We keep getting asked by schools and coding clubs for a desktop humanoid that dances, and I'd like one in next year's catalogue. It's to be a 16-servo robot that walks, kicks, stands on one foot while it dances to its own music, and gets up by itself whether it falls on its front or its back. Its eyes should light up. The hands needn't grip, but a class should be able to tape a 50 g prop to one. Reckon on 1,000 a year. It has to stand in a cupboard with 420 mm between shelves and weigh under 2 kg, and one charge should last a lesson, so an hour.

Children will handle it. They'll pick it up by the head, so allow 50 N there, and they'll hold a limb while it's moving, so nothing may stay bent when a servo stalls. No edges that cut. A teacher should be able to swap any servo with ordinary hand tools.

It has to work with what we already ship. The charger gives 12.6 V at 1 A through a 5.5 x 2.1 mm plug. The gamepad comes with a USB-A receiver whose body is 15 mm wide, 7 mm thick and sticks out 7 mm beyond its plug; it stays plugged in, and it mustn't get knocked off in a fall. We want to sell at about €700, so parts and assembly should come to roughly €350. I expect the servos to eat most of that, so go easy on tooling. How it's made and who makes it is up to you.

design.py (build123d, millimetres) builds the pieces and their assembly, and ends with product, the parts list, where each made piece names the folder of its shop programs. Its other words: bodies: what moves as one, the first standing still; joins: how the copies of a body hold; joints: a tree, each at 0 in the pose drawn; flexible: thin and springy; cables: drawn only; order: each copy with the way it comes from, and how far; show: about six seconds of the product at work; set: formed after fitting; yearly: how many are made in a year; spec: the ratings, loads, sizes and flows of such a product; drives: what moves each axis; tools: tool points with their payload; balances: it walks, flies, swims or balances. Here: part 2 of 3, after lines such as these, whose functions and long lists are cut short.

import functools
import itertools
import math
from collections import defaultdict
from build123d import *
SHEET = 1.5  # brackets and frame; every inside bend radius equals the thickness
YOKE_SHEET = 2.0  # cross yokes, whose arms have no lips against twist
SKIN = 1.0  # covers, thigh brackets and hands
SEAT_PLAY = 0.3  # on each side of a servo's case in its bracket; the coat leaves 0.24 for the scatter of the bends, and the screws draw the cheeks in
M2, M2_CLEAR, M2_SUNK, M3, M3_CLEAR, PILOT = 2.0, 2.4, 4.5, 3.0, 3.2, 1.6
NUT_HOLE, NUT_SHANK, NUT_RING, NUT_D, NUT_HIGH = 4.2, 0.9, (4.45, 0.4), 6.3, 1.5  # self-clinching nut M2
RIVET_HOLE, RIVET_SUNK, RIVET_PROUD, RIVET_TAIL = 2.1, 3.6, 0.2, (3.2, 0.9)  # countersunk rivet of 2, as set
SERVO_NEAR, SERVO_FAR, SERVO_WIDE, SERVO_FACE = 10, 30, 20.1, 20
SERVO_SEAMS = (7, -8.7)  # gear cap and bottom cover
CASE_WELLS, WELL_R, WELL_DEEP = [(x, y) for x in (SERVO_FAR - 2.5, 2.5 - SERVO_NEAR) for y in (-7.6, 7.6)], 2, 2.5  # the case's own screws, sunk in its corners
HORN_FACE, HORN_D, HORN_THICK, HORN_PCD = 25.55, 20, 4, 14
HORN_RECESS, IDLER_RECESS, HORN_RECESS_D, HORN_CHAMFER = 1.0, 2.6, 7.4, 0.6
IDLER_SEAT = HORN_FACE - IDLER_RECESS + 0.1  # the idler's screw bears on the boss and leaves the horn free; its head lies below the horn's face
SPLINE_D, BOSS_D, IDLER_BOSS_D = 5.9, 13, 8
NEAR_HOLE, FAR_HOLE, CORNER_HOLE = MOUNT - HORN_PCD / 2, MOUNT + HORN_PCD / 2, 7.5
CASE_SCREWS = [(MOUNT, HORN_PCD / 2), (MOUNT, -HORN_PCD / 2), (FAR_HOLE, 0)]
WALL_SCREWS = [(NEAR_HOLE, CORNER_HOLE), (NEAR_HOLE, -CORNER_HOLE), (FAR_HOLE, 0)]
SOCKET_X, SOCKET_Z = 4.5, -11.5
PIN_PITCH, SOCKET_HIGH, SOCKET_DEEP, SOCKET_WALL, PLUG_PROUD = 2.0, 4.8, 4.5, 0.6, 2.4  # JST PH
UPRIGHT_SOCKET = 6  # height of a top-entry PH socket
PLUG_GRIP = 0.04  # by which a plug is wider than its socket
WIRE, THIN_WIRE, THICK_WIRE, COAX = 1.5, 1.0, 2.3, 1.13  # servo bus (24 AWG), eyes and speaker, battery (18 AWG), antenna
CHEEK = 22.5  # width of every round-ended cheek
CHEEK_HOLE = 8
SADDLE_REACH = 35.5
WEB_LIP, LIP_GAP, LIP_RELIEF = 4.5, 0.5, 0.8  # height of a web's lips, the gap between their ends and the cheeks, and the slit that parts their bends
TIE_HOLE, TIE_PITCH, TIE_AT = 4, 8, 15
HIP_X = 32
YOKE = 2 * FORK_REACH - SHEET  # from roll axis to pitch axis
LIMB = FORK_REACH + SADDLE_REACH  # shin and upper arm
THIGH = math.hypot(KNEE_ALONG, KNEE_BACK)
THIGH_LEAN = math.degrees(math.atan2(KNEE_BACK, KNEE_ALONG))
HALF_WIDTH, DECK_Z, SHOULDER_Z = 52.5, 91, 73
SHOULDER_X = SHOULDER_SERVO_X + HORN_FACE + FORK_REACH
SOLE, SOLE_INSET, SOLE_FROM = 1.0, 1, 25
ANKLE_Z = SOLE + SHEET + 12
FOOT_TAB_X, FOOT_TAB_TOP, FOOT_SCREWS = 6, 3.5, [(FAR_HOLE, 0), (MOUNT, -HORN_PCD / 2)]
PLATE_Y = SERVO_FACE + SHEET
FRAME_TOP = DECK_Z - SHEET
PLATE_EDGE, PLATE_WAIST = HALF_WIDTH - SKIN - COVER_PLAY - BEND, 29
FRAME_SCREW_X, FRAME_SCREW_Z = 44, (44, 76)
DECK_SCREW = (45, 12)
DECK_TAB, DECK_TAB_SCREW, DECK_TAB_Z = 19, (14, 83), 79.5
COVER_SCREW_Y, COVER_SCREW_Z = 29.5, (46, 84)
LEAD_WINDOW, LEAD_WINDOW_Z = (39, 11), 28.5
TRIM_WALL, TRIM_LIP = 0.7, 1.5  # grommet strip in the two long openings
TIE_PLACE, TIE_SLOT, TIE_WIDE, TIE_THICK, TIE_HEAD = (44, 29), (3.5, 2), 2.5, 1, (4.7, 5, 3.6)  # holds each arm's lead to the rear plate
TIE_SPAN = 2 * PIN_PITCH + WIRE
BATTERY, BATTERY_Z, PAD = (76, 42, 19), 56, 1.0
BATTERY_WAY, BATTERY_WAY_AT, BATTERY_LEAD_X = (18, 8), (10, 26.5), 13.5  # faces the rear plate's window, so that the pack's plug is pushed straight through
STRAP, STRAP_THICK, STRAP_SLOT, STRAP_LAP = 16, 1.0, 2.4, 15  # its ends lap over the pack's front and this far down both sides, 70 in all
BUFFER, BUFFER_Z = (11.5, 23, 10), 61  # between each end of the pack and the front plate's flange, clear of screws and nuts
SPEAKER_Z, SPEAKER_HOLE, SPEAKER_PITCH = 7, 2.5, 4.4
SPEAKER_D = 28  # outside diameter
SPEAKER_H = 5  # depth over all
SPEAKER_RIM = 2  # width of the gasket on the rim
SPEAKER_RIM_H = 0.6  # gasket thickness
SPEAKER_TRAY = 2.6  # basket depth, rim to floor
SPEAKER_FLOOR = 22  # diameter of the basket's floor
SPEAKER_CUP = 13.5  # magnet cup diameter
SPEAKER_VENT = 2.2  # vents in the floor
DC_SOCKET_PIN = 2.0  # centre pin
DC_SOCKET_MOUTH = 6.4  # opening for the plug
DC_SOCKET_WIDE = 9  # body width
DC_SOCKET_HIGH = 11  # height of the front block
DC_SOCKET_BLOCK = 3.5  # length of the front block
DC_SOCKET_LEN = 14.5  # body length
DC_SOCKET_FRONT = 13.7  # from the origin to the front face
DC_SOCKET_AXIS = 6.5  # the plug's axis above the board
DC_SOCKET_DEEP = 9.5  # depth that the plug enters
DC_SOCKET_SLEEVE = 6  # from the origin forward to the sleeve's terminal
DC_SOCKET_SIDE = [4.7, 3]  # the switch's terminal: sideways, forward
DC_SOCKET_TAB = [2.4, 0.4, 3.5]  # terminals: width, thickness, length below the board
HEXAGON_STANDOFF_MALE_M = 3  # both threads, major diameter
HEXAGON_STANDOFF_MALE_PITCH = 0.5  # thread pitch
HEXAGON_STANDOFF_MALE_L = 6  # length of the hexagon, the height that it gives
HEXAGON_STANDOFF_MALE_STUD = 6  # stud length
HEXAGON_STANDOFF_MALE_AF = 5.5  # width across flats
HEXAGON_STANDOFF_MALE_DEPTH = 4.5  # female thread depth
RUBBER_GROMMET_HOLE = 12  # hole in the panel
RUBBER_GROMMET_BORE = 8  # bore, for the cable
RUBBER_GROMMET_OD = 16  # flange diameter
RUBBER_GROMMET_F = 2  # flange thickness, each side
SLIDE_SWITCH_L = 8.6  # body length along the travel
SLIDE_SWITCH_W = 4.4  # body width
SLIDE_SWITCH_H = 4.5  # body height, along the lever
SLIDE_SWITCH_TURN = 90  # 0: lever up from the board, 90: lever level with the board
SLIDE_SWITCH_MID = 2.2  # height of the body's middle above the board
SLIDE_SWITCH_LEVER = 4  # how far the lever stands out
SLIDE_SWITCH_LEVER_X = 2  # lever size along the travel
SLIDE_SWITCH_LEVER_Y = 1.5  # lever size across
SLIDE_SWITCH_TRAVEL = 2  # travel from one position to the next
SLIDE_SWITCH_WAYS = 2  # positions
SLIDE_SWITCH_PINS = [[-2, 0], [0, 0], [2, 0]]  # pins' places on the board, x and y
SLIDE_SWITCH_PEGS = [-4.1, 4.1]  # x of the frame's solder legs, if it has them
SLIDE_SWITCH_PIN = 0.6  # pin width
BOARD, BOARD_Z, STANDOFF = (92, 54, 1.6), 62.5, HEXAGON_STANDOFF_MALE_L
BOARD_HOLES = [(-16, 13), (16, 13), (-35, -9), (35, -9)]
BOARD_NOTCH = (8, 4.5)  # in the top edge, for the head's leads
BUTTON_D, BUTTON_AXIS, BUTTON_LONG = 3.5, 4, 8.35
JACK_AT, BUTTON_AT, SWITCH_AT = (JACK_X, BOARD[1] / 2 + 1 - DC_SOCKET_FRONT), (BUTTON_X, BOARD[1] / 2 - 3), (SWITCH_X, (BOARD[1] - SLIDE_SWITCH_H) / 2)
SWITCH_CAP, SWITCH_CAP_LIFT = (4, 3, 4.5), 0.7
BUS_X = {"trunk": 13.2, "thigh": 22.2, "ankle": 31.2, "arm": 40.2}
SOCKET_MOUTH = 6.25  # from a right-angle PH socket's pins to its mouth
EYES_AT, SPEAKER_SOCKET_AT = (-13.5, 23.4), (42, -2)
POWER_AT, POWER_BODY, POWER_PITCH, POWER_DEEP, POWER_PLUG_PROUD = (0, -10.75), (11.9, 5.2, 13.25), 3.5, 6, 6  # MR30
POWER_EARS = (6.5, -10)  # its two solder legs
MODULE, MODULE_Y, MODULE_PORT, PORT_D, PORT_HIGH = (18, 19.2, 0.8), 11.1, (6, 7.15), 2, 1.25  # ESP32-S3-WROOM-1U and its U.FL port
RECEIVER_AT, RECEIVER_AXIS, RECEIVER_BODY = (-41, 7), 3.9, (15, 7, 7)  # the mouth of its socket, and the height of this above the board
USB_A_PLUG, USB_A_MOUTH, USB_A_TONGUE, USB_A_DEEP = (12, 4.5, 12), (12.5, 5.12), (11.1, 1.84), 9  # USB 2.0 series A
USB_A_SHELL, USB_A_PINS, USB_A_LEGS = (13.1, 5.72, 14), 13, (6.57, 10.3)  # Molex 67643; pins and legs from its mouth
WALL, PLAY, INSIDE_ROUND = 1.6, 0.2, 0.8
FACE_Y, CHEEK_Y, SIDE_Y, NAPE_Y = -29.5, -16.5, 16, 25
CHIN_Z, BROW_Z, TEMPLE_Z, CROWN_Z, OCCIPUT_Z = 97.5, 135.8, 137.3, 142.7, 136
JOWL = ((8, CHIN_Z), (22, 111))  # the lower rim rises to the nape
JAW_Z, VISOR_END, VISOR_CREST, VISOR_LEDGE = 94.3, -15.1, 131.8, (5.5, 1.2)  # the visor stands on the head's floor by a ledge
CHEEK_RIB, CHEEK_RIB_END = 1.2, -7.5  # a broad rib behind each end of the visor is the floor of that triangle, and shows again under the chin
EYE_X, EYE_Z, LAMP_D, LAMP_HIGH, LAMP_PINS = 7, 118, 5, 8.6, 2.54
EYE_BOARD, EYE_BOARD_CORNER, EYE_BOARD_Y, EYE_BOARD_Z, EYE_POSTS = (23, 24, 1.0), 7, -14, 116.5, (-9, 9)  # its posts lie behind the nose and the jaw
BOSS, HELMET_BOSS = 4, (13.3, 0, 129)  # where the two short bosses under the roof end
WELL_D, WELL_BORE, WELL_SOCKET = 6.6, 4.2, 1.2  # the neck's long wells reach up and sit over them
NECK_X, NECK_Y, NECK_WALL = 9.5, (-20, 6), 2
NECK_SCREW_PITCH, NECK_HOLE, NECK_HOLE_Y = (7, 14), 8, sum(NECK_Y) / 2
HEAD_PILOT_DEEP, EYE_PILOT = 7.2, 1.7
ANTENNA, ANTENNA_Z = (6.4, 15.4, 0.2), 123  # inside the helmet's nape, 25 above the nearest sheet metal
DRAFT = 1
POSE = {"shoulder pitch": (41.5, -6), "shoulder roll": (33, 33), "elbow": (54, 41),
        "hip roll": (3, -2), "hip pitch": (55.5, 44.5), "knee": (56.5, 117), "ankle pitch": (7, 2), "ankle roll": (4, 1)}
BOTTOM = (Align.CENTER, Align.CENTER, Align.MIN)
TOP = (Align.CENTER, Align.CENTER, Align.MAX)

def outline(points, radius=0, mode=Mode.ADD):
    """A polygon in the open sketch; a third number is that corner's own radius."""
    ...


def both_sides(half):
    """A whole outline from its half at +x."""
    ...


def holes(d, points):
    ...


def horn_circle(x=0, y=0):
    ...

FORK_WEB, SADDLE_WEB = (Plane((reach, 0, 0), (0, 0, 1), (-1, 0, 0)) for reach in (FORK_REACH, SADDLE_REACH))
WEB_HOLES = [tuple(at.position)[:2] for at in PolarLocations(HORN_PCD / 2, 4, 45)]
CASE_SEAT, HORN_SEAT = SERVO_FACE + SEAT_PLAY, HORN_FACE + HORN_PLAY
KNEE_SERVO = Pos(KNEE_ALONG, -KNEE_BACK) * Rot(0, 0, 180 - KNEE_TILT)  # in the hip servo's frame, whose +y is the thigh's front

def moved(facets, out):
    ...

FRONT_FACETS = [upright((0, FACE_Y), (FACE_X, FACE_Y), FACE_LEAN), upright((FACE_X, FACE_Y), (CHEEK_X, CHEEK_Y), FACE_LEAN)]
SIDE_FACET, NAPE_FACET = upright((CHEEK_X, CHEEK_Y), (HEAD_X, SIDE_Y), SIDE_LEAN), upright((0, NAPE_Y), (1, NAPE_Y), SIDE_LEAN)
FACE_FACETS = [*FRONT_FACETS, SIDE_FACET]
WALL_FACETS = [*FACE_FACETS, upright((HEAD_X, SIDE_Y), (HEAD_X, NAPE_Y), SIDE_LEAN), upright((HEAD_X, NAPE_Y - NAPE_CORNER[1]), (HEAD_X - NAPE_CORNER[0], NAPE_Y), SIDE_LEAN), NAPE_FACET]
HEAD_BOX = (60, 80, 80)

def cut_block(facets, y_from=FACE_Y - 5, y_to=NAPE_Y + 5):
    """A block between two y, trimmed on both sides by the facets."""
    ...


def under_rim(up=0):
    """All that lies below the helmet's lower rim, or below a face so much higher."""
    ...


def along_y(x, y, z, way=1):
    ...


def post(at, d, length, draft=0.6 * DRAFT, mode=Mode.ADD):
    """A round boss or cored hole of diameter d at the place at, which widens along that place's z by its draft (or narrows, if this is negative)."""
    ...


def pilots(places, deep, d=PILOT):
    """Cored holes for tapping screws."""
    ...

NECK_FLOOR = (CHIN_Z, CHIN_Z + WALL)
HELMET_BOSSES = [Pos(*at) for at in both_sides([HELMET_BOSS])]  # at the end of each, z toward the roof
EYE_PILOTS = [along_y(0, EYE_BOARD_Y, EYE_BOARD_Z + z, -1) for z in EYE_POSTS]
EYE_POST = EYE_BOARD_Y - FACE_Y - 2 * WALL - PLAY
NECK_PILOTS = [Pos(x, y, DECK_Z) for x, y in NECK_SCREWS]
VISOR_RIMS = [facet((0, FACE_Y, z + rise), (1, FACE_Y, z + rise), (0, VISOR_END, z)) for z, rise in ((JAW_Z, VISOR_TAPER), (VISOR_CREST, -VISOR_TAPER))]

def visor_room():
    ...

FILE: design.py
def make_visor():
    """The smoked face, through which the eye lamps glow. It ends at the helmet's corners, and shows again as the jaw below the chin."""
    with BuildPart() as visor:
        add(cut_block([*moved(FACE_FACETS, -WALL - PLAY), *VISOR_RIMS], y_to=VISOR_END))
        add(visor_room(), mode=Mode.SUBTRACT)
        with BuildPart():  # the ledge
            add(cut_block(moved(FRONT_FACETS, -1.5 * WALL), y_to=FACE_Y + VISOR_LEDGE[0]))
            with Locations((0, 0, NECK_FLOOR[1])):
                Box(*HEAD_BOX[:2], VISOR_LEDGE[1], align=BOTTOM, mode=Mode.INTERSECT)
        for at in EYE_PILOTS:
            post(at, BOSS, EYE_POST + WALL / 4)
        add(pilots(EYE_PILOTS, EYE_POST - WALL / 4, EYE_PILOT), mode=Mode.SUBTRACT)
    return visor.part


@functools.cache
def neck_room():
    with BuildPart(mode=Mode.PRIVATE) as room:
        with BuildSketch(Plane.XY.offset(DECK_Z + WALL)):
            with Locations((0, sum(NECK_Y) / 2)):
                RectangleRounded(2 * (NECK_X - NECK_WALL), NECK_Y[1] - NECK_Y[0] - 2 * NECK_WALL, 1.5)
        extrude(amount=NECK_FLOOR[1] - DECK_Z - WALL, taper=-DRAFT)
        fillet(room.edges().group_by(Axis.Z)[0], INSIDE_ROUND)
    return room.part


def screw_well(boss):
    """Room for a screw and its driver, from under the head's floor up to a boss of the helmet."""
    with BuildPart(mode=Mode.PRIVATE) as well:
        post(boss * Rot(180, 0, 0) * Pos(0, 0, WALL), WELL_BORE, boss.position.Z - WALL - CHIN_Z)
        with Locations(boss):
            Cylinder(M2_CLEAR / 2, WALL, align=TOP)
    return well.part


def make_neck():
    """A hollow block on the deck, with the head's floor and two long wells for the helmet's screws."""
    with BuildPart() as neck:
        add(cut_block([*moved(FRONT_FACETS, -2 * WALL - 2 * PLAY), *moved([SIDE_FACET], -WALL - CHEEK_RIB - PLAY)], y_to=0))
        add(cut_block(moved(WALL_FACETS, -WALL - PLAY), y_from=CHEEK_RIB_END + 2 * PLAY, y_to=JOWL[1][0] - 1))
        add(under_rim(WALL), mode=Mode.INTERSECT)
        add(under_rim(), mode=Mode.SUBTRACT)
        with BuildSketch(Plane.XY.offset(DECK_Z)):
            with Locations((0, sum(NECK_Y) / 2)):
                RectangleRounded(2 * NECK_X, NECK_Y[1] - NECK_Y[0], 1.5)
        extrude(amount=NECK_FLOOR[0] - DECK_Z, taper=-DRAFT)
        for boss in HELMET_BOSSES:
            post(boss * Pos(0, 0, WELL_SOCKET) * Rot(180, 0, 0), WELL_D, boss.position.Z + WELL_SOCKET - NECK_FLOOR[1])
            post(boss, BOSS + 0.1, WELL_SOCKET, 12, Mode.SUBTRACT)
        floors = [face for face in neck.faces().filter_by(Plane.XY) if min(abs(face.center().Z - z) for z in NECK_FLOOR) < 0.01]
        fillet([edge for face in floors for wire in face.inner_wires() for edge in wire.edges()], INSIDE_ROUND)
        add([neck_room(), *[screw_well(boss) for boss in HELMET_BOSSES]], mode=Mode.SUBTRACT)
        for at in NECK_PILOTS:
            post(at * Location((0, 0, HEAD_PILOT_DEEP + 1.2), (180, 0, 0)), BOSS + 0.2, HEAD_PILOT_DEEP, DRAFT)
        add(pilots(NECK_PILOTS, HEAD_PILOT_DEEP), mode=Mode.SUBTRACT)
        with Locations((0, NECK_HOLE_Y, DECK_Z)):
            Cylinder(NECK_HOLE / 2, WALL, align=BOTTOM, mode=Mode.SUBTRACT)
    return neck.part


# ---------------------------------------------------------------- boards
def make_controller_board():
    with BuildPart() as board:
        with BuildSketch():
            RectangleRounded(*BOARD[:2], 2)
            with Locations((0, BOARD[1] / 2)):
                RectangleRounded(BOARD_NOTCH[0], 2 * BOARD_NOTCH[1], 1, mode=Mode.SUBTRACT)
            holes(M3_CLEAR, BOARD_HOLES)
            for x, y, turn in ((0, 0, 0), (0, DC_SOCKET_SLEEVE, 0), (-DC_SOCKET_SIDE[0], DC_SOCKET_SIDE[1], 90)):
                with Locations((JACK_AT[0] + x, JACK_AT[1] + y)):
                    SlotOverall(3, 1, turn, mode=Mode.SUBTRACT)
            holes(1.9, [(POWER_AT[0] + k * POWER_PITCH, POWER_AT[1]) for k in (-1, 0, 1)])
            holes(2.3, [(RECEIVER_AT[0] + USB_A_LEGS[1], RECEIVER_AT[1] + side * USB_A_LEGS[0]) for side in (1, -1)])
            holes(0.9, [(SWITCH_AT[0] + x, SWITCH_AT[1]) for x, _ in SLIDE_SWITCH_PINS])
            holes(1.5, [(SWITCH_AT[0] + x, SWITCH_AT[1]) for x in SLIDE_SWITCH_PEGS])
        extrude(amount=BOARD[2])
    return board.part


def make_eye_board():
    with BuildPart() as board:
        with BuildSketch():
            RectangleRounded(*EYE_BOARD[:2], EYE_BOARD_CORNER)
            holes(M2_CLEAR, [(0, z) for z in EYE_POSTS])
            holes(0.9, [(x, EYE_Z - EYE_BOARD_Z + y) for x in (EYE_X, -EYE_X) for y in (LAMP_PINS / 2, -LAMP_PINS / 2)])
        extrude(amount=EYE_BOARD[2])
    return board.part


# ---------------------------------------------------------------- bought parts
SERVO_SOCKETS = {"+y": Location(Plane((SOCKET_X, SERVO_WIDE / 2, SOCKET_Z), (1, 0, 0), (0, 1, 0))),
                 "-y": Location(Plane((SOCKET_X, -SERVO_WIDE / 2, SOCKET_Z), (-1, 0, 0), (0, -1, 0))),
                 "end": Location(Plane((-SERVO_NEAR, 0, SOCKET_Z), (0, 1, 0), (-1, 0, 0)))}
CASE_PILOTS = [*CASE_SCREWS, *WALL_SCREWS[:2], (NEAR_HOLE, 0)]


def socket_size(pins):
    return PIN_PITCH * (pins + 1) - 0.1, SOCKET_HIGH


def socket_mouth(pins):
    """Takes the room for a JST PH plug, with its keyway, out of the block below the present place."""
    wide, high = socket_size(pins)
    Box(wide - 2 * SOCKET_WALL, high - 2 * SOCKET_WALL, SOCKET_DEEP, align=TOP, mode=Mode.SUBTRACT)
    with Locations((0, high / 2 - SOCKET_WALL / 2)):
        Box(PIN_PITCH, SOCKET_WALL, SOCKET_DEEP, align=TOP, mode=Mode.SUBTRACT)


def socket_blocks(mode):
    with Locations(*SERVO_SOCKETS.values()):
        Box(*socket_size(3), 7, align=TOP, mode=mode)
    with Locations((0.5, 0, SOCKET_Z)):  # the servo's own board, which carries them
        Box(14, 8, 1.2, mode=mode)


def make_servo_case():
    # Motor, gears, bearings, potentiometer and driver come inside the bought case, which is drawn solid
    with BuildPart() as case:
        with Locations(((SERVO_FAR - SERVO_NEAR) / 2, 0, 0)):
            Box(SERVO_FAR + SERVO_NEAR, SERVO_WIDE, 2 * SERVO_FACE)
        fillet(case.edges().filter_by(Axis.Z), 1.5)
        chamfer([*case.edges().group_by(Axis.Z)[0], *case.edges().group_by(Axis.Z)[-1]], 0.6)
        for z in SERVO_SEAMS:
            with BuildSketch(Plane.XY.offset(z)):
                with Locations(((SERVO_FAR - SERVO_NEAR) / 2, 0)):
                    Rectangle(50, 30)
                    RectangleRounded(SERVO_FAR + SERVO_NEAR - 0.5, SERVO_WIDE - 0.5, 1.25, mode=Mode.SUBTRACT)
            extrude(amount=-0.3, mode=Mode.SUBTRACT)
        with Locations((0, 0, SERVO_FACE)):
            Cylinder(BOSS_D / 2, 1, align=BOTTOM)
            Cylinder(SPLINE_D / 2 + 0.05, 16, mode=Mode.SUBTRACT)
        with Locations((0, 0, -SERVO_FACE)):
            Cylinder(BOSS_D / 2, HORN_FACE - HORN_THICK - SERVO_FACE - 0.05, align=TOP)
            Cylinder(IDLER_BOSS_D / 2 - 1.5, IDLER_SEAT - SERVO_FACE, align=TOP)
        with Locations((0, 0, -IDLER_SEAT)):
            Cylinder(M3 / 2, 8, align=BOTTOM, mode=Mode.SUBTRACT)
        for z in (SERVO_FACE, -SERVO_FACE):
            with Locations(*[(*p, z) for p in CASE_PILOTS]):
                Cylinder(PILOT / 2, 11, mode=Mode.SUBTRACT)
            with Locations(*[(*p, z) for p in CASE_WELLS]):
                Cylinder(WELL_R, 2 * WELL_DEEP, mode=Mode.SUBTRACT)
        with Locations(*[(*p, SERVO_FACE - WELL_DEEP) for p in CASE_WELLS]):
            Cylinder(WELL_R - 0.4, 1.3, align=BOTTOM)
            with Locations(Pos(0, 0, 1.3), Location((0, 0, 1.3), (0, 0, 90))):
                Box(1.8, 0.45, 1.4, mode=Mode.SUBTRACT)
        socket_blocks(Mode.SUBTRACT)
    return case.part


def make_servo_sockets():
    with BuildPart() as sockets:
        socket_blocks(Mode.ADD)
        with Locations(*SERVO_SOCKETS.values()):
            socket_mouth(3)
    return sockets.part


SPLINE_TOP = HORN_FACE - HORN_RECESS - 0.8


def make_servo_output():
    with BuildPart() as shaft:  # its 25-tooth spline carries the horn's torque, and is drawn plain
        with Locations((0, 0, SPLINE_TOP)):
            Cylinder(SPLINE_D / 2, SPLINE_TOP - SERVO_FACE + 7.95, align=TOP)
            Cylinder(M3 / 2, 7, align=TOP, mode=Mode.SUBTRACT)
    return shaft.part


def horn(bore, bore_top, recess=HORN_RECESS, hole=PILOT):
    with BuildPart() as disc:
        with Locations((0, 0, HORN_FACE)):
            Cylinder(HORN_D / 2, HORN_THICK, align=TOP)
            chamfer(disc.edges().filter_by(GeomType.CIRCLE), HORN_CHAMFER)
            Cylinder(HORN_RECESS_D / 2, recess, align=TOP, mode=Mode.SUBTRACT)
            Cylinder(M3_CLEAR / 2, HORN_THICK, align=TOP, mode=Mode.SUBTRACT)
            with Locations(*horn_circle()):
                Cylinder(hole / 2, HORN_THICK, align=TOP, mode=Mode.SUBTRACT)
        with Locations((0, 0, bore_top)):
            Cylinder(bore / 2, HORN_THICK, align=TOP, mode=Mode.SUBTRACT)
    return disc.part


def make_servo_horn():
    return horn(SPLINE_D, SPLINE_TOP)


def make_shoulder_horn():
    """Aluminium, with tapped holes: a whole arm hangs on it."""
    return horn(SPLINE_D, SPLINE_TOP, hole=M2)


def make_idler_horn():
    return horn(IDLER_BOSS_D - 3 + 0.1, HORN_FACE, IDLER_RECESS)


def pan_screw(d, length, head_d, head_high, point=0):
    with BuildPart() as screw:
        with BuildSketch(Plane.XZ):
            with BuildLine():
                tip = (0.2, -length) if point else (d / 2 - 0.2, -length)
                Polyline((0.3 * head_d, head_high), (0, head_high), (0, -length), tip, (d / 2, (point or 0.2) - length), (d / 2, 0), (head_d / 2, 0), (head_d / 2, 0.45 * head_high))
                RadiusArc((head_d / 2, 0.45 * head_high), (0.3 * head_d, head_high), -0.8 * head_high)
            make_face()
        revolve(axis=Axis.Z)
        with BuildSketch(Plane.XY.offset(head_high)):
            Rectangle(0.52 * head_d, 0.13 * head_d)
            Rectangle(0.13 * head_d, 0.52 * head_d)
        extrude(amount=-0.55 * head_high, mode=Mode.SUBTRACT)
    return screw.part


def make_tapping_screw():
    return pan_screw(2, 6, 3.8, 1.66, 1.6)


def make_head_screw():
    return pan_screw(2, 8, 3.8, 1.66, 1.6)


def make_frame_screw():
    return pan_screw(M2, 5, 4, 1.6)


def make_deck_screw():
    with BuildPart() as screw:
        Cylinder(M2 / 2, 5, align=TOP)
        Cone(M2 / 2, M2_SUNK / 2 - 0.01, (M2_SUNK - M2) / 2 - 0.01, align=TOP)
        with BuildSketch():
            RegularPolygon(0.65, 6, major_radius=False)
        extrude(amount=-0.9, mode=Mode.SUBTRACT)
    return screw.part


def make_clinch_nut():
    with BuildPart() as nut:
        Cylinder(NUT_D / 2, NUT_HIGH, align=BOTTOM)
        Cylinder(NUT_HOLE / 2, NUT_SHANK, align=TOP)
        Cylinder(NUT_RING[0] / 2, NUT_RING[1], align=TOP)  # the serrated ring drives the sheet into an undercut of the shank; both are drawn plain
        Cylinder(M2 / 2, 2 * NUT_HIGH, mode=Mode.SUBTRACT)
    return nut.part


def make_rivet():
    with BuildPart() as rivet:
        with Locations((0, 0, RIVET_PROUD)):
            Cone(RIVET_HOLE / 2, RIVET_SUNK / 2 + RIVET_PROUD, (RIVET_SUNK - RIVET_HOLE) / 2 + RIVET_PROUD, align=TOP)
        Cylinder(RIVET_HOLE / 2, 2 * SHEET, align=TOP)
        with Locations((0, 0, -2 * SHEET)):
            Cylinder(RIVET_TAIL[0] / 2, RIVET_TAIL[1], align=TOP)
        fillet(rivet.edges().group_by(Axis.Z)[0], 0.4)
    return rivet.part


def make_horn_screw():
    return pan_screw(M3, 6, 5.6, 2.4)


def make_board_screw():
    return pan_screw(M3, 5, 5.6, 2.4)


def make_hexagon_standoff_male_standoff():
    up, down = (Align.CENTER, Align.CENTER, Align.MIN), (Align.CENTER, Align.CENTER, Align.MAX)
    with BuildPart() as standoff:
        Cylinder(0.59 * HEXAGON_STANDOFF_MALE_AF, HEXAGON_STANDOFF_MALE_L, align=up)
        chamfer(standoff.edges().filter_by(GeomType.CIRCLE), 0.08 * HEXAGON_STANDOFF_MALE_AF)  # turned ends, which cut the hexagon's corners
        with BuildSketch():
            RegularPolygon(HEXAGON_STANDOFF_MALE_AF / 2, 6, major_radius=False, rotation=30)
        extrude(amount=HEXAGON_STANDOFF_MALE_L, mode=Mode.INTERSECT)
        with Locations((0, 0, HEXAGON_STANDOFF_MALE_L)):
            Cylinder(HEXAGON_STANDOFF_MALE_M / 2, HEXAGON_STANDOFF_MALE_DEPTH, align=down, mode=Mode.SUBTRACT)  # female thread, at its major diameter
        Cylinder(HEXAGON_STANDOFF_MALE_M / 2 - 0.65 * HEXAGON_STANDOFF_MALE_PITCH, 1.5 * HEXAGON_STANDOFF_MALE_PITCH, align=down)  # undercut
        with Locations((0, 0, -1.5 * HEXAGON_STANDOFF_MALE_PITCH)):
            Cylinder(HEXAGON_STANDOFF_MALE_M / 2, HEXAGON_STANDOFF_MALE_STUD - 1.5 * HEXAGON_STANDOFF_MALE_PITCH, align=down)  # stud
        chamfer(standoff.edges().group_by(Axis.Z)[0], 0.6 * HEXAGON_STANDOFF_MALE_PITCH)
    return standoff.part

def make_standoff_nut():
    with BuildPart() as nut:
        with BuildSketch():
            RegularPolygon(5.5 / 2, 6, major_radius=False)
            Circle(M3 / 2, mode=Mode.SUBTRACT)
        extrude(amount=2.4)
        with BuildSketch(Plane.XY.offset(2.4)):  # the collar round its nylon ring
            Circle(5.2 / 2)
            Circle(M3 / 2, mode=Mode.SUBTRACT)
        extrude(amount=1.6)
    return nut.part


def make_pair_grommet():
    """z = 0 is the panel's outer face."""
    with BuildPart() as grommet:
        with Locations((0, 0, RUBBER_GROMMET_F / 2), (0, 0, -SHEET - RUBBER_GROMMET_F / 2)):
            Cylinder(RUBBER_GROMMET_OD / 2, RUBBER_GROMMET_F)
        fillet(grommet.edges(), 0.4 * RUBBER_GROMMET_F)
        Cylinder(RUBBER_GROMMET_HOLE / 2, SHEET, align=TOP)
        Hole(RUBBER_GROMMET_BORE / 2)
    return grommet.part


def grommet_strip(opening):
    """A channel section, laid all round a long opening; z = 0 is the panel's outer face."""
    with BuildPart() as strip:
        with BuildSketch(Plane.XY.offset(TRIM_WALL), Plane.XY.offset(-SHEET)):
            SlotOverall(*[size + 2 * TRIM_LIP for size in opening])
        extrude(amount=-TRIM_WALL)
        with BuildSketch():
            SlotOverall(*opening)
        extrude(amount=-SHEET)
        with BuildSketch():
            SlotOverall(*[size - 2 * TRIM_WALL for size in opening])
        extrude(amount=2 * SHEET, both=True, mode=Mode.SUBTRACT)
    return strip.part


def make_lead_grommet():
    return grommet_strip(LEAD_WINDOW)


def make_battery_grommet():
    return grommet_strip(BATTERY_WAY)


def sheet_tie(thick):
    """Drawn tight round a lead that runs along x, and the bridge between two openings in sheet of that thickness; z = 0 is the sheet's outer face."""
    with BuildPart() as tie:
        with BuildSketch(Plane.YZ):
            for grow, mode in ((TIE_THICK, Mode.ADD), (0, Mode.SUBTRACT)):
                outline(both_sides([(TIE_SPAN / 2 + grow, -thick - grow, grow), (TIE_SPAN / 2 + grow, WIRE + grow, WIRE / 2 + grow)]), mode=mode)
        extrude(amount=TIE_WIDE / 2, both=True)
        with Locations((0, 0, WIRE + TIE_THICK / 2)):
            Box(*TIE_HEAD, align=BOTTOM)
    return tie.part


def make_cable_tie():
    return sheet_tie(SHEET)


def make_hip_tie():
    return sheet_tie(YOKE_SHEET)


ARM_TIE_AT = (SADDLE_REACH, CHEEK / 2 + WIRE / 2, 0)  # where the elbow's lead crosses the lips of saddle and fork, in the roll servo's frame


def make_arm_tie():
    """Threaded through the middle hole of both webs before the servo goes in, and drawn tight round their lips and a lead that runs along z."""
    (x, y, _), lip, hole = ARM_TIE_AT, CHEEK / 2, CHEEK_HOLE / 2 - 0.25
    saddle, fork_side = x - WEB_LIP, x + WEB_LIP
    with BuildPart() as tie:
        with BuildSketch() as inside:
            outline([(x - SHEET, hole), (saddle, lip - SHEET), (saddle, lip), (x - TIE_SPAN / 2, y + WIRE / 2), (x + TIE_SPAN / 2, y + WIRE / 2), (fork_side, lip), (fork_side, lip - SHEET), (x + SHEET, hole)])
        with BuildSketch() as band:
            add(offset(inside.sketch, TIE_THICK, mode=Mode.PRIVATE))
            add(inside.sketch, mode=Mode.SUBTRACT)
        extrude(band.sketch, TIE_WIDE / 2, both=True)
        with Locations(along_y(x, y + WIRE / 2 + TIE_THICK / 2, 0) * Rot(0, 0, 90)):
            Box(*TIE_HEAD, align=BOTTOM)
    return tie.part


def ph_plug(pins):
    wide, high = socket_size(pins)
    with BuildPart() as plug:
        Box(wide - 2 * SOCKET_WALL + PLUG_GRIP, high - 2 * SOCKET_WALL, SOCKET_DEEP, align=TOP)
        with Locations((0, high / 2 - SOCKET_WALL / 2 - 0.05)):
            Box(PIN_PITCH, SOCKET_WALL - 0.1, SOCKET_DEEP, align=TOP)
        Box(wide - 0.1, high - 0.4, PLUG_PROUD, align=BOTTOM)
        with Locations((0, 0, PLUG_PROUD)):
            with GridLocations(PIN_PITCH, 0, pins, 1):
                Box(WIRE + 0.1, WIRE + 0.4, 2, align=TOP, mode=Mode.SUBTRACT)
    return plug.part


def make_bus_plug():
    return ph_plug(3)


def make_pair_plug():
    return ph_plug(2)


SOCKET_ON_BOARD = Location(Plane((0, -SOCKET_MOUTH, SOCKET_HIGH / 2), (1, 0, 0), (0, -1, 0)))


def make_bus_socket():
    """Right-angle JST PH socket: the middle of its pins at the origin, its mouth toward -y."""
    with BuildPart() as socket:
        with Locations(SOCKET_ON_BOARD):
            Box(*socket_size(3), 7.6, align=TOP)
            socket_mouth(3)
    return socket.part


def make_pair_socket():
    """Top-entry JST PH socket."""
    with BuildPart() as socket:
        with Locations((0, 0, UPRIGHT_SOCKET)):
            Box(*socket_size(2), UPRIGHT_SOCKET, align=TOP)
            socket_mouth(2)
    return socket.part


POWER_MOUTH = Location(Plane((0, -POWER_BODY[2], POWER_BODY[1] / 2), (1, 0, 0), (0, -1, 0)))


def keyed_oval(grow):
    """The section of an MR30 plug's nose: round on one side, square on the other."""
    x, y = POWER_BODY[0] / 2 - 0.8 + grow, POWER_BODY[1] / 2 - 0.8 + grow
    outline([(-x, -y, 0.3), (x, -y, 1.7), (x, y, 1.7), (-x, y, 0.3)])


def make_power_socket():
    with BuildPart() as socket:
        with Locations(POWER_MOUTH):
            Box(*POWER_BODY[:2], POWER_BODY[2] + 1.5, align=TOP)
        with Locations((0, POWER_EARS[1], 0)):
            Box(2 * POWER_EARS[0] + 2.5, 3, 2, align=BOTTOM)
        with BuildSketch(Plane(POWER_MOUTH)):
            keyed_oval(0)
        extrude(amount=-POWER_DEEP, mode=Mode.SUBTRACT)
    return socket.part


def make_power_plug():
    with BuildPart() as plug:
        Box(POWER_BODY[0], POWER_BODY[1] - 0.2, POWER_PLUG_PROUD, align=BOTTOM)
        with BuildSketch():
            keyed_oval(PLUG_GRIP / 2)
        extrude(amount=-POWER_DEEP)
    return plug.part


TONGUE_AT = (0, (USB_A_PLUG[1] - USB_A_TONGUE[1]) / 2 - 0.35, 0)


def make_receiver_socket():
    """Right-angle USB-A socket: its mouth at the origin, toward +z; the board lies toward -y."""
    with BuildPart() as socket:
        Box(*USB_A_SHELL, align=TOP)
        with Locations((0, -RECEIVER_AXIS, -USB_A_LEGS[1])):  # its foot
            Box(USB_A_SHELL[0], RECEIVER_AXIS, 6, align=(Align.CENTER, Align.MIN, Align.CENTER))
        Box(*USB_A_MOUTH, USB_A_DEEP, align=TOP, mode=Mode.SUBTRACT)
        with Locations(Pos(*TONGUE_AT) * Pos(0, 0, -0.5)):
            Box(*USB_A_TONGUE, USB_A_DEEP, align=TOP)
    return socket.part


def make_gamepad_receiver():
    with BuildPart() as receiver:
        with Locations((0, 0, USB_A_PLUG[2] - USB_A_DEEP)):
            Box(*RECEIVER_BODY, align=BOTTOM)
            fillet(receiver.edges().group_by(Axis.Z)[-1], 1)
            Box(*USB_A_PLUG, align=TOP)
        with Locations(TONGUE_AT):  # its contacts grip the socket's tongue
            Box(*[size - PLUG_GRIP for size in USB_A_TONGUE], USB_A_DEEP, align=TOP, mode=Mode.SUBTRACT)
    return receiver.part


def make_radio_module():
    with BuildPart() as module:
        Box(*MODULE, align=BOTTOM)
        with BuildSketch(Plane.XY.offset(MODULE[2])):  # the shield, cut back round the antenna's port
            RectangleRounded(MODULE[0] - 2.4, MODULE[1] - 1.8, 0.5)
            with Locations(MODULE_PORT):
                Rectangle(6, 6, mode=Mode.SUBTRACT)
        extrude(amount=2.4)
        with Locations((*MODULE_PORT, MODULE[2])):
            Cylinder(PORT_D / 2, PORT_HIGH, align=BOTTOM)
    return module.part


ANTENNA_PLUG_END = Location(Plane((0, 3, 1.1), (1, 0, 0), (0, 1, 0)))


def make_antenna_plug():
    with BuildPart() as plug:
        Cylinder(PORT_D / 2 + 0.5, PORT_HIGH + 0.6, align=BOTTOM)
        with Locations(ANTENNA_PLUG_END):
            Box(1.8, 1.4, 2, align=TOP)
        Cylinder((PORT_D - PLUG_GRIP) / 2, PORT_HIGH, align=BOTTOM, mode=Mode.SUBTRACT)
    return plug.part


def make_antenna():
    with BuildPart() as antenna:
        Box(*ANTENNA, align=BOTTOM)
        fillet(antenna.edges().filter_by(Axis.Z), 0.8)
        Box(2.5, 2, ANTENNA[2] + COAX, align=BOTTOM)  # where its lead is soldered on
    return antenna.part


def make_dc_socket_body():
    back = DC_SOCKET_LEN - DC_SOCKET_FRONT
    with BuildPart() as body:
        with Locations((0, DC_SOCKET_BLOCK / 2 - DC_SOCKET_FRONT, DC_SOCKET_HIGH / 2)):
            Box(DC_SOCKET_WIDE, DC_SOCKET_BLOCK, DC_SOCKET_HIGH)
        with Locations((0, back, DC_SOCKET_AXIS / 2)):
            Box(DC_SOCKET_WIDE, DC_SOCKET_LEN - 1, DC_SOCKET_AXIS, align=(Align.CENTER, Align.MAX, Align.CENTER))
        with Locations(Location((0, back, DC_SOCKET_AXIS), (90, 0, 0))):
            Cylinder(0.9 * (DC_SOCKET_HIGH - DC_SOCKET_AXIS), DC_SOCKET_LEN - 1, align=(Align.CENTER, Align.CENTER, Align.MIN))  # round back
        with Locations(Location((0, -DC_SOCKET_FRONT, DC_SOCKET_AXIS), (90, 0, 0))):
            Cylinder(DC_SOCKET_MOUTH / 2, DC_SOCKET_DEEP, align=(Align.CENTER, Align.CENTER, Align.MAX), mode=Mode.SUBTRACT)
        side, ahead = DC_SOCKET_SIDE
        with Locations((side, -ahead, 0)):
            Box(2 * DC_SOCKET_TAB[1], DC_SOCKET_TAB[0], 2 * DC_SOCKET_TAB[2], mode=Mode.SUBTRACT)  # room for the switch's terminal
    return body.part


def make_dc_socket_metal():
    wide, thick, long = DC_SOCKET_TAB
    side, ahead = DC_SOCKET_SIDE
    with BuildPart() as metal:
        with Locations(Location((0, DC_SOCKET_DEEP - DC_SOCKET_FRONT, DC_SOCKET_AXIS), (90, 0, 0))):
            Cylinder(DC_SOCKET_PIN / 2, DC_SOCKET_DEEP - 1, align=(Align.CENTER, Align.CENTER, Align.MIN))
            fillet(metal.edges().group_by(Axis.Y)[0], 0.3 * DC_SOCKET_PIN)
        with Locations((0, 0, -long / 2), (0, -DC_SOCKET_SLEEVE, -long / 2)):
            Box(wide, thick, long)
        with Locations((side, -ahead, 0)):
            Box(thick, wide, 2 * long)
    return metal.part


def make_eye_lamp():
    with BuildPart() as lamp:
        Cylinder(LAMP_D / 2, LAMP_HIGH, align=BOTTOM)
        fillet(lamp.edges().group_by(Axis.Z)[-1], LAMP_D / 2 - 0.1)
        Cylinder(LAMP_D / 2 + 0.4, 1, align=BOTTOM)
        with GridLocations(0, LAMP_PINS, 1, 2):
            Box(0.5, 0.5, EYE_BOARD[2] + 1, align=TOP)
    return lamp.part


def make_start_button():
    with BuildPart() as button:
        with Locations((0, -0.7, 0)):
            Box(7.4, 6.6, 7.2, align=BOTTOM)
        with Locations(along_y(0, 0, BUTTON_AXIS)):
            Cylinder(BUTTON_D / 2, BUTTON_LONG, align=BOTTOM)
        fillet(button.edges().group_by(Axis.Y)[-1], 0.5)
    return button.part


def make_slide_switch_body():
    run = SLIDE_SWITCH_TRAVEL * (SLIDE_SWITCH_WAYS - 1)
    with BuildPart() as body:
        with Locations(Location((0, 0, SLIDE_SWITCH_MID), (SLIDE_SWITCH_TURN, 0, 0))):
            Box(SLIDE_SWITCH_L - 0.4, SLIDE_SWITCH_W - 0.4, SLIDE_SWITCH_H)  # base
            with Locations((0, 0, 0.4)):
                Box(SLIDE_SWITCH_L, SLIDE_SWITCH_W, SLIDE_SWITCH_H - 0.8)  # steel frame folded round it
            with Locations((0, 0, SLIDE_SWITCH_H / 2)):
                Box(SLIDE_SWITCH_LEVER_X + run + 0.2, SLIDE_SWITCH_LEVER_Y + 0.2, 2, mode=Mode.SUBTRACT)
        with Locations(*[(x, y, -1.2) for x, y in SLIDE_SWITCH_PINS]):
            Box(SLIDE_SWITCH_PIN, 0.4, 4)
        for x in SLIDE_SWITCH_PEGS:
            with Locations((x, 0, -1)):
                Box(0.3, 1.1, 4)
    return body.part


def make_slide_switch_lever():
    with BuildPart() as lever:  # drawn at the -x end of its travel
        with Locations(Location((-SLIDE_SWITCH_TRAVEL * (SLIDE_SWITCH_WAYS - 1) / 2, 0, SLIDE_SWITCH_MID), (SLIDE_SWITCH_TURN, 0, 0))):
            with Locations((0, 0, SLIDE_SWITCH_H / 2 - 0.95)):
                Box(SLIDE_SWITCH_LEVER_X, SLIDE_SWITCH_LEVER_Y, SLIDE_SWITCH_LEVER + 0.95, align=(Align.CENTER, Align.CENTER, Align.MIN))
    return lever.part


def make_switch_cap():
    with BuildPart() as cap:
        Box(*SWITCH_CAP, align=BOTTOM)
        chamfer(cap.edges().group_by(Axis.Z)[-1], 0.4)
        Box(SLIDE_SWITCH_LEVER_X - PLUG_GRIP, SLIDE_SWITCH_LEVER_Y, SLIDE_SWITCH_LEVER - SWITCH_CAP_LIFT, align=BOTTOM, mode=Mode.SUBTRACT)
    return cap.part


def make_speaker_basket():
    a, b, g = SPEAKER_D / 2 - SPEAKER_RIM - 0.8, SPEAKER_FLOOR / 2, -SPEAKER_RIM_H
    with BuildPart() as basket:
        with BuildSketch(Plane.XZ):  # 0.5 mm sheet, pressed to a tray with a flat rim
            with BuildLine():
                Polyline((0, -SPEAKER_TRAY), (b, -SPEAKER_TRAY), (a, g), (SPEAKER_D / 2, g), (SPEAKER_D / 2, g - 0.5), (a + 0.5, g - 0.5), (b + 0.4, -SPEAKER_TRAY - 0.5), (0, -SPEAKER_TRAY - 0.5), close=True)
            make_face()
        revolve(axis=Axis.Z)
        with PolarLocations((SPEAKER_CUP + SPEAKER_FLOOR) / 4, 6):
            Cylinder(SPEAKER_VENT / 2, 100, mode=Mode.SUBTRACT)
        with Locations((0, 0, -SPEAKER_H)):
            Cylinder(SPEAKER_CUP / 2, SPEAKER_H - SPEAKER_TRAY, align=(Align.CENTER, Align.CENTER, Align.MIN))  # the magnet in its cup
        fillet(basket.edges().group_by(Axis.Z)[0], 0.5)
    return basket.part


def make_speaker_cone():
    a, g, c = SPEAKER_D / 2 - SPEAKER_RIM, -SPEAKER_RIM_H, SPEAKER_CUP * 0.36
    roll, low = 0.07 * SPEAKER_D, -SPEAKER_TRAY + 0.6
    with BuildPart() as cone:
        with BuildSketch(Plane.XZ):  # rim, roll, cone and dome: one curve drawn twice, 0.25 mm apart
            with BuildLine():
                for up in (0, 0.25):
                    Line((a - 0.02, g + up), (a - 0.8, g + up))
                    ThreePointArc((a - 0.8, g + up), (a - 0.8 - roll / 2, g + up + 0.1 * roll), (a - 0.8 - roll, g + up))
                    Line((a - 0.8 - roll, g + up), (c, low + up))
                    ThreePointArc((c, low + up), (c / 2, low + up + 0.19 * c), (0, low + up + 0.25 * c))
                Line((a - 0.02, g), (a - 0.02, g + 0.25))
                Line((0, low + 0.25 * c), (0, low + 0.25 * c + 0.25))
            make_face()
        revolve(axis=Axis.Z)
    return cone.part


def make_speaker_gasket():
    with BuildPart() as gasket:
        Cylinder(SPEAKER_D / 2, SPEAKER_RIM_H, align=(Align.CENTER, Align.CENTER, Align.MAX))
        Cylinder(SPEAKER_D / 2 - SPEAKER_RIM, SPEAKER_RIM_H, align=(Align.CENTER, Align.CENTER, Align.MAX), mode=Mode.SUBTRACT)
    return gasket.part


def make_speaker_terminals():
    wide = (SPEAKER_FLOOR - SPEAKER_CUP) / 2 - 0.6
    with BuildPart() as terminals:
        with Locations((0, -(SPEAKER_FLOOR + SPEAKER_CUP) / 4, -SPEAKER_TRAY - 0.5)):
            Box(SPEAKER_CUP * 0.38, wide, 0.6, align=(Align.CENTER, Align.CENTER, Align.MAX))
        with Locations((-SPEAKER_CUP * 0.1, -(SPEAKER_FLOOR + SPEAKER_CUP) / 4, -SPEAKER_TRAY - 1.1), (SPEAKER_CUP * 0.1, -(SPEAKER_FLOOR + SPEAKER_CUP) / 4, -SPEAKER_TRAY - 1.1)):
            Cylinder(min(wide, SPEAKER_CUP * 0.2) * 0.4, 0.2, align=(Align.CENTER, Align.CENTER, Align.MAX))  # solder
    return terminals.part


def make_battery():
    with BuildPart() as pack:
        Box(*BATTERY, align=BOTTOM)
        fillet(pack.edges().filter_by(Axis.X), 3)
    return pack.part


def make_battery_pad():
    with BuildPart() as pad:
        with BuildSketch():
            RectangleRounded(*BATTERY[:2], 1)
        extrude(amount=PAD)
    return pad.part


def make_battery_buffer():
    """Rubber of 50 Shore A: the 100 N of a sideways fall squeeze it by 2, half the way to the nearest screw."""
    with BuildPart() as buffer:
        with BuildSketch():
            RectangleRounded(*BUFFER[:2], 1)
        extrude(amount=BUFFER[2])
    return buffer.part


def make_battery_strap():
    """Round the pack and through the front plate's slots; z = 0 is the plate's front."""
    half, front = BATTERY[1] / 2, PAD + BATTERY[2]
    with BuildPart() as strap:
        with BuildSketch(Plane.YZ):
            for grow, rear, mode in ((2 * STRAP_THICK, (front - STRAP_LAP, 0), Mode.ADD), (STRAP_THICK, (-SHEET - STRAP_THICK, 0.2 + STRAP_THICK), Mode.ADD), (0, (-SHEET, 0.2), Mode.SUBTRACT)):
                outline(both_sides([(half + grow, *rear), (half + grow, front + grow, 3 + grow)]), mode=mode)
        extrude(amount=STRAP / 2, both=True)
    return strap.part


# ---------------------------------------------------------------- skeleton
def chains(side):
    """Leg and arm from the torso outward: joint, the link that it moves, its place on the link before, and its axis."""
    across, fore = (-1, 0, 0), (0, -side, 0)
    return ([("hip roll", "hip", (side * HIP_X, 0, 0), fore), ("hip pitch", "thigh", (0, 0, -YOKE), across), ("knee", "shin", (0, 0, -THIGH), (1, 0, 0)),
             ("ankle pitch", "ankle", (0, 0, -LIMB), across), ("ankle roll", "foot", (0, 0, -YOKE), fore)],
            [("shoulder pitch", "shoulder", (side * SHOULDER_X, 0, SHOULDER_Z), across), ("shoulder roll", "upper arm", (0, 0, 0), fore), ("elbow", "forearm", (0, 0, -LIMB), (0, side, 0))])


SIDES = {"left": 1, "right": -1}
LINKS = {"torso": Location()}
for k, (hand_side, sign) in enumerate(SIDES.items()):
    for chain in chains(sign):
        frame = LINKS["torso"]
        for joint, link, shift, axis in chain:
            frame = LINKS[f"{hand_side} {link}"] = frame * Pos(*shift) * Location((0, 0, 0), axis, POSE[joint][k])
STANCE = Pos(HIP_X, 0, ANKLE_Z) * LINKS["left foot"].inverse()  # the left sole lies flat on the floor
LINKS = {link: STANCE * frame for link, frame in LINKS.items()}


def point(frame, at=(0, 0, 0)):
    return [round(v, 3) for v in (frame * Pos(*at)).position]


def way(frame, along=(0, 0, 1)):
    return [round(v, 5) for v in (frame * Pos(*along)).position - frame.position]


def on(link, origin=(0, 0, 0), x=(1, 0, 0), z=(0, 0, 1)):
    return LINKS[link] * Location(Plane(origin, x, z))


# ---------------------------------------------------------------- copies, joins and order of assembly
PLACES, BODIES, JOINS, SERVOS = defaultdict(list), {link: [] for link in [*LINKS, "switch lever"]}, [], {}
OVER = Rot(180, 0, 0)  # from a servo's driven side to its idler side
FRAME_SCREW, SUNK_SCREW, HORN_SCREW, IDLER_SCREW, BOARD_SCREW = (f"{name} screw, thread lock" for name in ("Frame", "Deck", "Horn", "Idler", "Board"))


def copy(piece, link, at):
    PLACES[piece].append(at)
    BODIES[link].append(name := f"{piece}-{len(PLACES[piece])}")
    return name


def put(names, frame, along=(0, 0, 1), travel=15):
    return {"put": names if isinstance(names, list) else [names], "from": way(frame, along), "travel": travel}


def group(name, steps, frame, along, travel=60):
    return [{"group": name, "steps": steps}, put("@" + name, frame, along, travel)]


def screws(link, face, spots, height=0, piece="Tapping screw"):
    """One step that drives screws along -z of the frame face, their heads at that height."""
    return put([copy(piece, link, face * Pos(x, y, height)) for x, y in spots], face)


def with_nuts(piece, at, seats):
    """A frame piece, and the steps that press its nuts in; each seat is a face of the sheet, with z out of it, and the places on that face."""
    steps = [{"put": [host := copy(piece, "torso", at)]}]
    for face, spots in seats:
        nuts = [copy("Clinch nut", "torso", at * Location(face) * Pos(*spot)) for spot in spots]
        JOINS.extend([nut, host, "press"] for nut in nuts)  # clinched: pressed in until the sheet flows into the undercut
        steps.append(put(nuts, at * Location(face), travel=5))
    return steps


def case_screws(joint, spots, sides=(1, -1), thick=SHEET):
    link, at = SERVOS[joint]["link"], SERVOS[joint]["at"]
    thick += 0 if link == "torso" else SEAT_PLAY
    return [screws(link, at if side > 0 else at * OVER, [(x, side * y) for x, y in spots], SERVO_FACE + thick) for side in sides]


def servo(joint, link, at, driven_link, horn_at, idler=True):
    """Steps that make one servo ready: its case on link, its horns on driven_link."""
    case, sockets = copy("Servo case", link, at), copy("Servo sockets", link, at)
    shaft, driven = copy("Servo output", driven_link, horn_at), copy("Servo horn" if idler else "Shoulder horn", driven_link, horn_at)
    SERVOS[joint] = {"link": link, "at": at, "driven": driven_link, "horn": horn_at, "idler": idler, "case": case, "sockets": sockets, "output": shaft}
    if not idler:
        return [{"put": [case, sockets, shaft]}, put(driven, at), screws(driven_link, horn_at, [(0, 0)], HORN_FACE - HORN_RECESS, HORN_SCREW)]
    return [{"put": [case, sockets, shaft, driven]}, put(copy("Idler horn", driven_link, horn_at * OVER), at * OVER), screws(link, at * OVER, [(0, 0)], IDLER_SEAT, IDLER_SCREW)]


def close_joint(joint):
    """Steps that screw a fork to a servo's horns, driven side first."""
    s = SERVOS[joint]
    if not s["idler"]:
        return [screws(s["driven"], s["horn"], horn_circle(), HORN_FACE + SHEET, FRAME_SCREW)]
    thick = YOKE_SHEET if s["driven"].endswith(("hip", "ankle")) else SHEET
    return [screws(s["driven"], s["horn"], [(0, 0)], HORN_FACE - HORN_RECESS, HORN_SCREW), *[screws(s["driven"], face, horn_circle(), HORN_SEAT + thick) for face in (s["horn"], s["horn"] * OVER)]]


PLUGS = {}


def plug(name, link, mouth, socket, piece="Bus plug", travel=6):
    # Plugs come crimped to their leads, so a lead's second plug goes in once the joint that it crosses is closed; each is listed with its socket
    PLUGS[name] = (link, mouth)
    JOINS.append([made := copy(piece, link, mouth), socket, "press"])  # held by the friction of its ribs and contacts, and pulled by hand
    return put(made, mouth, travel=travel)


def servo_plugs(joint, **ports):
    s = SERVOS[joint]
    return [plug(f"{joint} {role}", s["link"], s["at"] * SERVO_SOCKETS[port], s["sockets"]) for role, port in ports.items()]


def port(joint, along):
    """The socket in that broad face of a servo which looks along a way of its link."""
    s = SERVOS[joint]
    return "+y" if Vector(way(s["at"], (0, 1, 0))).dot(Vector(way(LINKS[s["link"]], along))) > 0 else "-y"


def fork_and_saddle(link, fork_at, joint):
    """A fork and a saddle, riveted web to web while bare and then coated; the servo of that joint is to lie in the saddle."""
    web = fork_at * FORK_WEB.location
    bracket, saddle = copy("Horn fork", link, fork_at), copy("Servo saddle", link, SERVOS[joint]["at"])
    riveting = screws(link, web, WEB_HOLES, SHEET, "Rivet")
    JOINS.extend([rivet, saddle, "stake"] for rivet in riveting["put"])
    return [{"put": [bracket]}, put(saddle, web, (0, 0, -1)), riveting]


def build_leg(side, sign):
    """Steps that build a leg from the foot up."""
    hip, thigh, shin, ankle, foot = (f"{side} {link}" for link in ("hip", "thigh", "shin", "ankle", "foot"))
    hip_pitch, knee, ankle_pitch, ankle_roll = (f"{side} {joint}" for joint in ("hip pitch", "knee", "ankle pitch", "ankle roll"))
    out, up, down, front = (sign, 0, 0), (0, 0, 1), (0, 0, -1), (0, -1, 0)
    bracket = on(thigh, x=down, z=(-1, 0, 0)) * Rot(0, 0, THIGH_LEAN)
    outward = OVER if sign > 0 else Location()
    knee_fork = on(shin, x=down, z=out)
    ready = {hip_pitch: servo(hip_pitch, thigh, bracket * outward, hip, on(hip, (0, 0, -YOKE), up, out)),
             knee: servo(knee, thigh, bracket * KNEE_SERVO * outward, shin, knee_fork),
             ankle_pitch: servo(ankle_pitch, shin, on(shin, (0, 0, -LIMB), up, out), ankle, on(ankle, x=down, z=out)),
             ankle_roll: servo(ankle_roll, foot, on(foot, x=out, z=front), ankle, on(ankle, (0, 0, -YOKE), up, front))}
    fit = lambda joint, along: group(joint + " servo", ready[joint], SERVOS[joint]["at"], along, 45)
    sole = LINKS[foot] * Pos(0, 0, -ANKLE_Z) * Rot(0, 0, 90 - 90 * sign)
    plate, pads = copy("Foot", foot, sole * Pos(0, 0, SOLE)), [copy("Sole pad", foot, at) for at in (sole, sole * Pos(0, 0, SOLE) * OVER)]
    JOINS.extend([pad, plate, "glue"] for pad in pads)  # self-adhesive
    foot_steps = [{"put": [plate]}, put(pads, sole, down), *fit(ankle_roll, (0, sign, 0)), *case_screws(ankle_roll, [(x, sign * y) for x, y in FOOT_SCREWS]),
                  *servo_plugs(ankle_roll, feed="end")]
    shin_steps = [*fork_and_saddle(shin, knee_fork, ankle_pitch), *fit(ankle_pitch, (-1, 0, 0)), *case_screws(ankle_pitch, CASE_SCREWS),
                  *servo_plugs(ankle_pitch, feed=port(ankle_pitch, (0, 1, 0)), on="end")]
    thigh_steps = [{"put": [copy("Thigh bracket", thigh, bracket)]}, *fit(hip_pitch, (-1, 0, 0)), *case_screws(hip_pitch, CASE_SCREWS, thick=SKIN), *fit(knee, (-1, 0, 0)), *case_screws(knee, CASE_SCREWS, thick=SKIN),
                   *servo_plugs(hip_pitch, feed="end", on=port(hip_pitch, (0, 1, 0))), *servo_plugs(knee, feed=port(knee, (0, 1, 1)))]
    return [*foot_steps, put(copy("Cross yoke", ankle, LINKS[ankle] * Pos(0, 0, -YOKE / 2) * Rot(0, 0, 90)), LINKS[ankle], up, 30), *close_joint(ankle_roll),
            *group(shin, shin_steps, LINKS[ankle], up), *close_joint(ankle_pitch), *group(thigh, thigh_steps, LINKS[shin], up), *close_joint(knee),
            put(copy("Cross yoke", hip, LINKS[hip] * Pos(0, 0, -YOKE / 2)), LINKS[hip], up, 30), *close_joint(hip_pitch)]


def arm_tie(side):
    """The roll servo's frame, turned so that +y looks at the trunk."""
    return on(f"{side} upper arm", x=(0, 0, -1), z=(0, SIDES[side], 0))


def build_arm(side, sign):
    """Steps that build an arm, all but its shoulder fork."""
    shoulder, upper, fore = (f"{side} {link}" for link in ("shoulder", "upper arm", "forearm"))
    roll, elbow = f"{side} shoulder roll", f"{side} elbow"
    inward, up, down, front = (-sign, 0, 0), (0, 0, 1), (0, 0, -1), (0, -1, 0)
    elbow_fork, wrist = on(upper, (0, 0, -LIMB), up, front), on(fore, x=down, z=front)
    roll_ready = servo(roll, upper, on(upper, x=down, z=front), shoulder, on(shoulder, x=inward, z=front))
    elbow_ready = servo(elbow, fore, wrist, upper, elbow_fork)
    hand = copy(f"{side.capitalize()} hand", fore, wrist if sign > 0 else wrist * OVER)
    fore_steps = [*elbow_ready, put(hand, wrist, (1, 0, 0), 20), *case_screws(elbow, CASE_SCREWS, [-1], SKIN), *case_screws(elbow, [(FAR_HOLE, 0)], [1], SKIN), *servo_plugs(elbow, feed=port(elbow, inward))]
    upper_steps = fork_and_saddle(upper, elbow_fork, roll)
    JOINS.append([tie := copy("Arm tie", upper, arm_tie(side)), f"Servo saddle-{len(PLACES['Servo saddle'])}", "tie"])
    return [*upper_steps, {"put": [tie], "in_place": "threaded"}, *group(roll + " servo", roll_ready, LINKS[upper], up, 45), *case_screws(roll, CASE_SCREWS), *servo_plugs(roll, feed=port(roll, inward), on="end"),
            *group(fore, fore_steps, LINKS[upper], down), *close_joint(elbow)]


TORSO = LINKS["torso"]
FRONT, BACK = on("torso", z=(0, -1, 0)), on("torso", x=(-1, 0, 0), z=(0, 1, 0))  # seen from each side, x to the right and y up
TURNED = TORSO * Rot(0, 0, 180)
BOARD_AT = BACK * Pos(0, BOARD_Z, PLATE_Y + STANDOFF)
JACK_PLACE, SWITCH_PLACE = (BOARD_AT * Pos(*at, BOARD[2]) * Rot(0, 0, 180) for at in (JACK_AT, SWITCH_AT))
RECEIVER_PLACE = BOARD_AT * Location(Plane((*RECEIVER_AT, BOARD[2] + RECEIVER_AXIS), (0, -1, 0), (-1, 0, 0)))
MODULE_AT = BOARD_AT * Pos(0, MODULE_Y, BOARD[2])
EYE_BOARD_AT = FRONT * Pos(0, EYE_BOARD_Z, -EYE_BOARD_Y - EYE_BOARD[2])
ANTENNA_PLACE = TORSO * Location(Plane(NAPE_FACET[0] - NAPE_FACET[1] * WALL, (0, -NAPE_FACET[1].Z, NAPE_FACET[1].Y), -NAPE_FACET[1])) * Pos(ANTENNA_Z - CHIN_Z, 0)
SPEAKER_AT = BACK * Pos(0, SPEAKER_Z, SERVO_FACE) * Rot(0, 0, 180)
BATTERY_AT = FRONT * Pos(0, BATTERY_Z, PLATE_Y + PAD)
BUS_PINS_Y = SOCKET_MOUTH - BOARD[1] / 2
BOARD_SOCKETS = {**{f"{side} {limb}": Pos(-sign * x, BUS_PINS_Y) for side, sign in SIDES.items() for limb, x in BUS_X.items()},
                 "eyes": Pos(*EYES_AT), "speaker": Pos(*SPEAKER_SOCKET_AT)}

def build_head():
    """The helmet is filled from below: antenna, visor with the eyes, and last the neck."""
    helmet, visor, neck = (copy(piece, "torso", TORSO) for piece in ("Helmet", "Visor", "Neck"))
    below = (0, 0, -1)
    board, socket_at = copy("Eye board", "torso", EYE_BOARD_AT), EYE_BOARD_AT * Rot(0, 180, 0)
    lamps, socket = [copy("Eye lamp", "torso", EYE_BOARD_AT * Pos(x, EYE_Z - EYE_BOARD_Z, EYE_BOARD[2])) for x in (EYE_X, -EYE_X)], copy("Pair socket", "torso", socket_at)
    JOINS.extend([part, board, "solder"] for part in (*lamps, socket))
    eyes = [{"put": [board]}, put(lamps, FRONT), put(socket, BACK)]
    lining = [{"put": [visor]}, *group("eyes", eyes, BACK, (0, 0, 1), 40), screws("torso", EYE_BOARD_AT * OVER, [(0, z) for z in EYE_POSTS]), plug("eye board", "torso", socket_at * Pos(0, 0, UPRIGHT_SOCKET), socket, "Pair plug")]
    JOINS.append([antenna := copy("Antenna", "torso", ANTENNA_PLACE), helmet, "glue"])  # self-adhesive
    closing = [copy("Head screw", "torso", TORSO * boss * OVER * Pos(0, 0, WALL)) for boss in HELMET_BOSSES]
    return [{"put": [helmet]}, {"put": [antenna], "path": [way(ANTENNA_PLACE, (0, 0, 5)), way(TORSO, (0, 0, -35))]}, *group("lining", lining, TORSO, below, 40),
            put(neck, TORSO, below, 40), put(closing, TORSO, below, 45)]


def build_controller():
    """The board with the parts that stand out of it, and the steps that later plug in its leads."""
    board, top = copy("Controller board", "torso", BOARD_AT), BOARD_AT * Pos(0, 0, BOARD[2])
    inner = [copy("Charging socket contacts", "torso", JACK_PLACE), copy("Power switch lever", "switch lever", SWITCH_PLACE)]
    parts = [copy(piece, "torso", at) for piece, at in (("Charging socket", JACK_PLACE), ("Power switch", SWITCH_PLACE), ("Start button", top * Pos(*BUTTON_AT)), ("Radio module", MODULE_AT), ("Power socket", top * Pos(*POWER_AT)))]
    plugging = [plug("antenna", "torso", MODULE_AT * Pos(*MODULE_PORT, MODULE[2]) * Rot(0, 0, -90), parts[-2], "Antenna plug")]
    battery = plug("battery", "torso", top * Pos(*POWER_AT) * POWER_MOUTH, parts[-1], "Power plug")
    for name, at in BOARD_SOCKETS.items():
        kind, mouth = ("Pair", Pos(0, 0, UPRIGHT_SOCKET)) if name in ("eyes", "speaker") else ("Bus", SOCKET_ON_BOARD)
        parts.append(copy(kind + " socket", "torso", top * at))
        plugging.append(plug(name, "torso", top * at * mouth, parts[-1], kind + " plug"))
    parts.append(copy("Receiver socket", "torso", RECEIVER_PLACE))
    JOINS.extend([part, board, "solder"] for part in parts)
    cap_at = SWITCH_PLACE * Location((-SLIDE_SWITCH_TRAVEL / 2, -SLIDE_SWITCH_H / 2 - SWITCH_CAP_LIFT, SLIDE_SWITCH_MID), (SLIDE_SWITCH_TURN, 0, 0))
    JOINS.append([cap := copy("Switch cap", "switch lever", cap_at), inner[1], "press"])
    return [{"put": [board]}, put(parts + inner, top), put(cap, cap_at, travel=5)], [*plugging, battery]


PLATE_NUTS = [(Plane((0, -SERVO_FACE, 0), (-1, 0, 0), (0, 1, 0)), both_sides([DECK_TAB_SCREW])),
              *[(Plane((side * (PLATE_EDGE + SHEET), -COVER_SCREW_Y, 0), (0, 0, 1), (-side, 0, 0)), [(z, 0) for z in COVER_SCREW_Z]) for side in (1, -1)]]
WALL_NUTS = [(Plane((DECK_SCREW[0], 0, FRAME_TOP - SHEET), (0, 1, 0), (0, 0, -1)), both_sides([(DECK_SCREW[1], 0)])),
             *[(Plane((FRAME_SCREW_X, side * (SERVO_FACE - SHEET), 0), (0, 0, 1), (0, -side, 0)), [(z, 0) for z in FRAME_SCREW_Z]) for side in (1, -1)]]


def grommet(piece, face, at, plate, outside=PLATE_Y):
    JOINS.append([made := copy(piece, "torso", face * Pos(*at, outside)), plate, "snap"])  # the rubber is folded into the opening, and its lips spring out on both sides
    return put(made, face, travel=8)


def hip_tie(side):
    """Where the ankle's lead is tied to the hip yoke, through the two holes in its rear cheek; x runs down the lead."""
    return on(f"{side} hip", (0, HORN_SEAT + YOKE_SHEET, -TIE_AT), (0, 0, -1), (0, 1, 0))
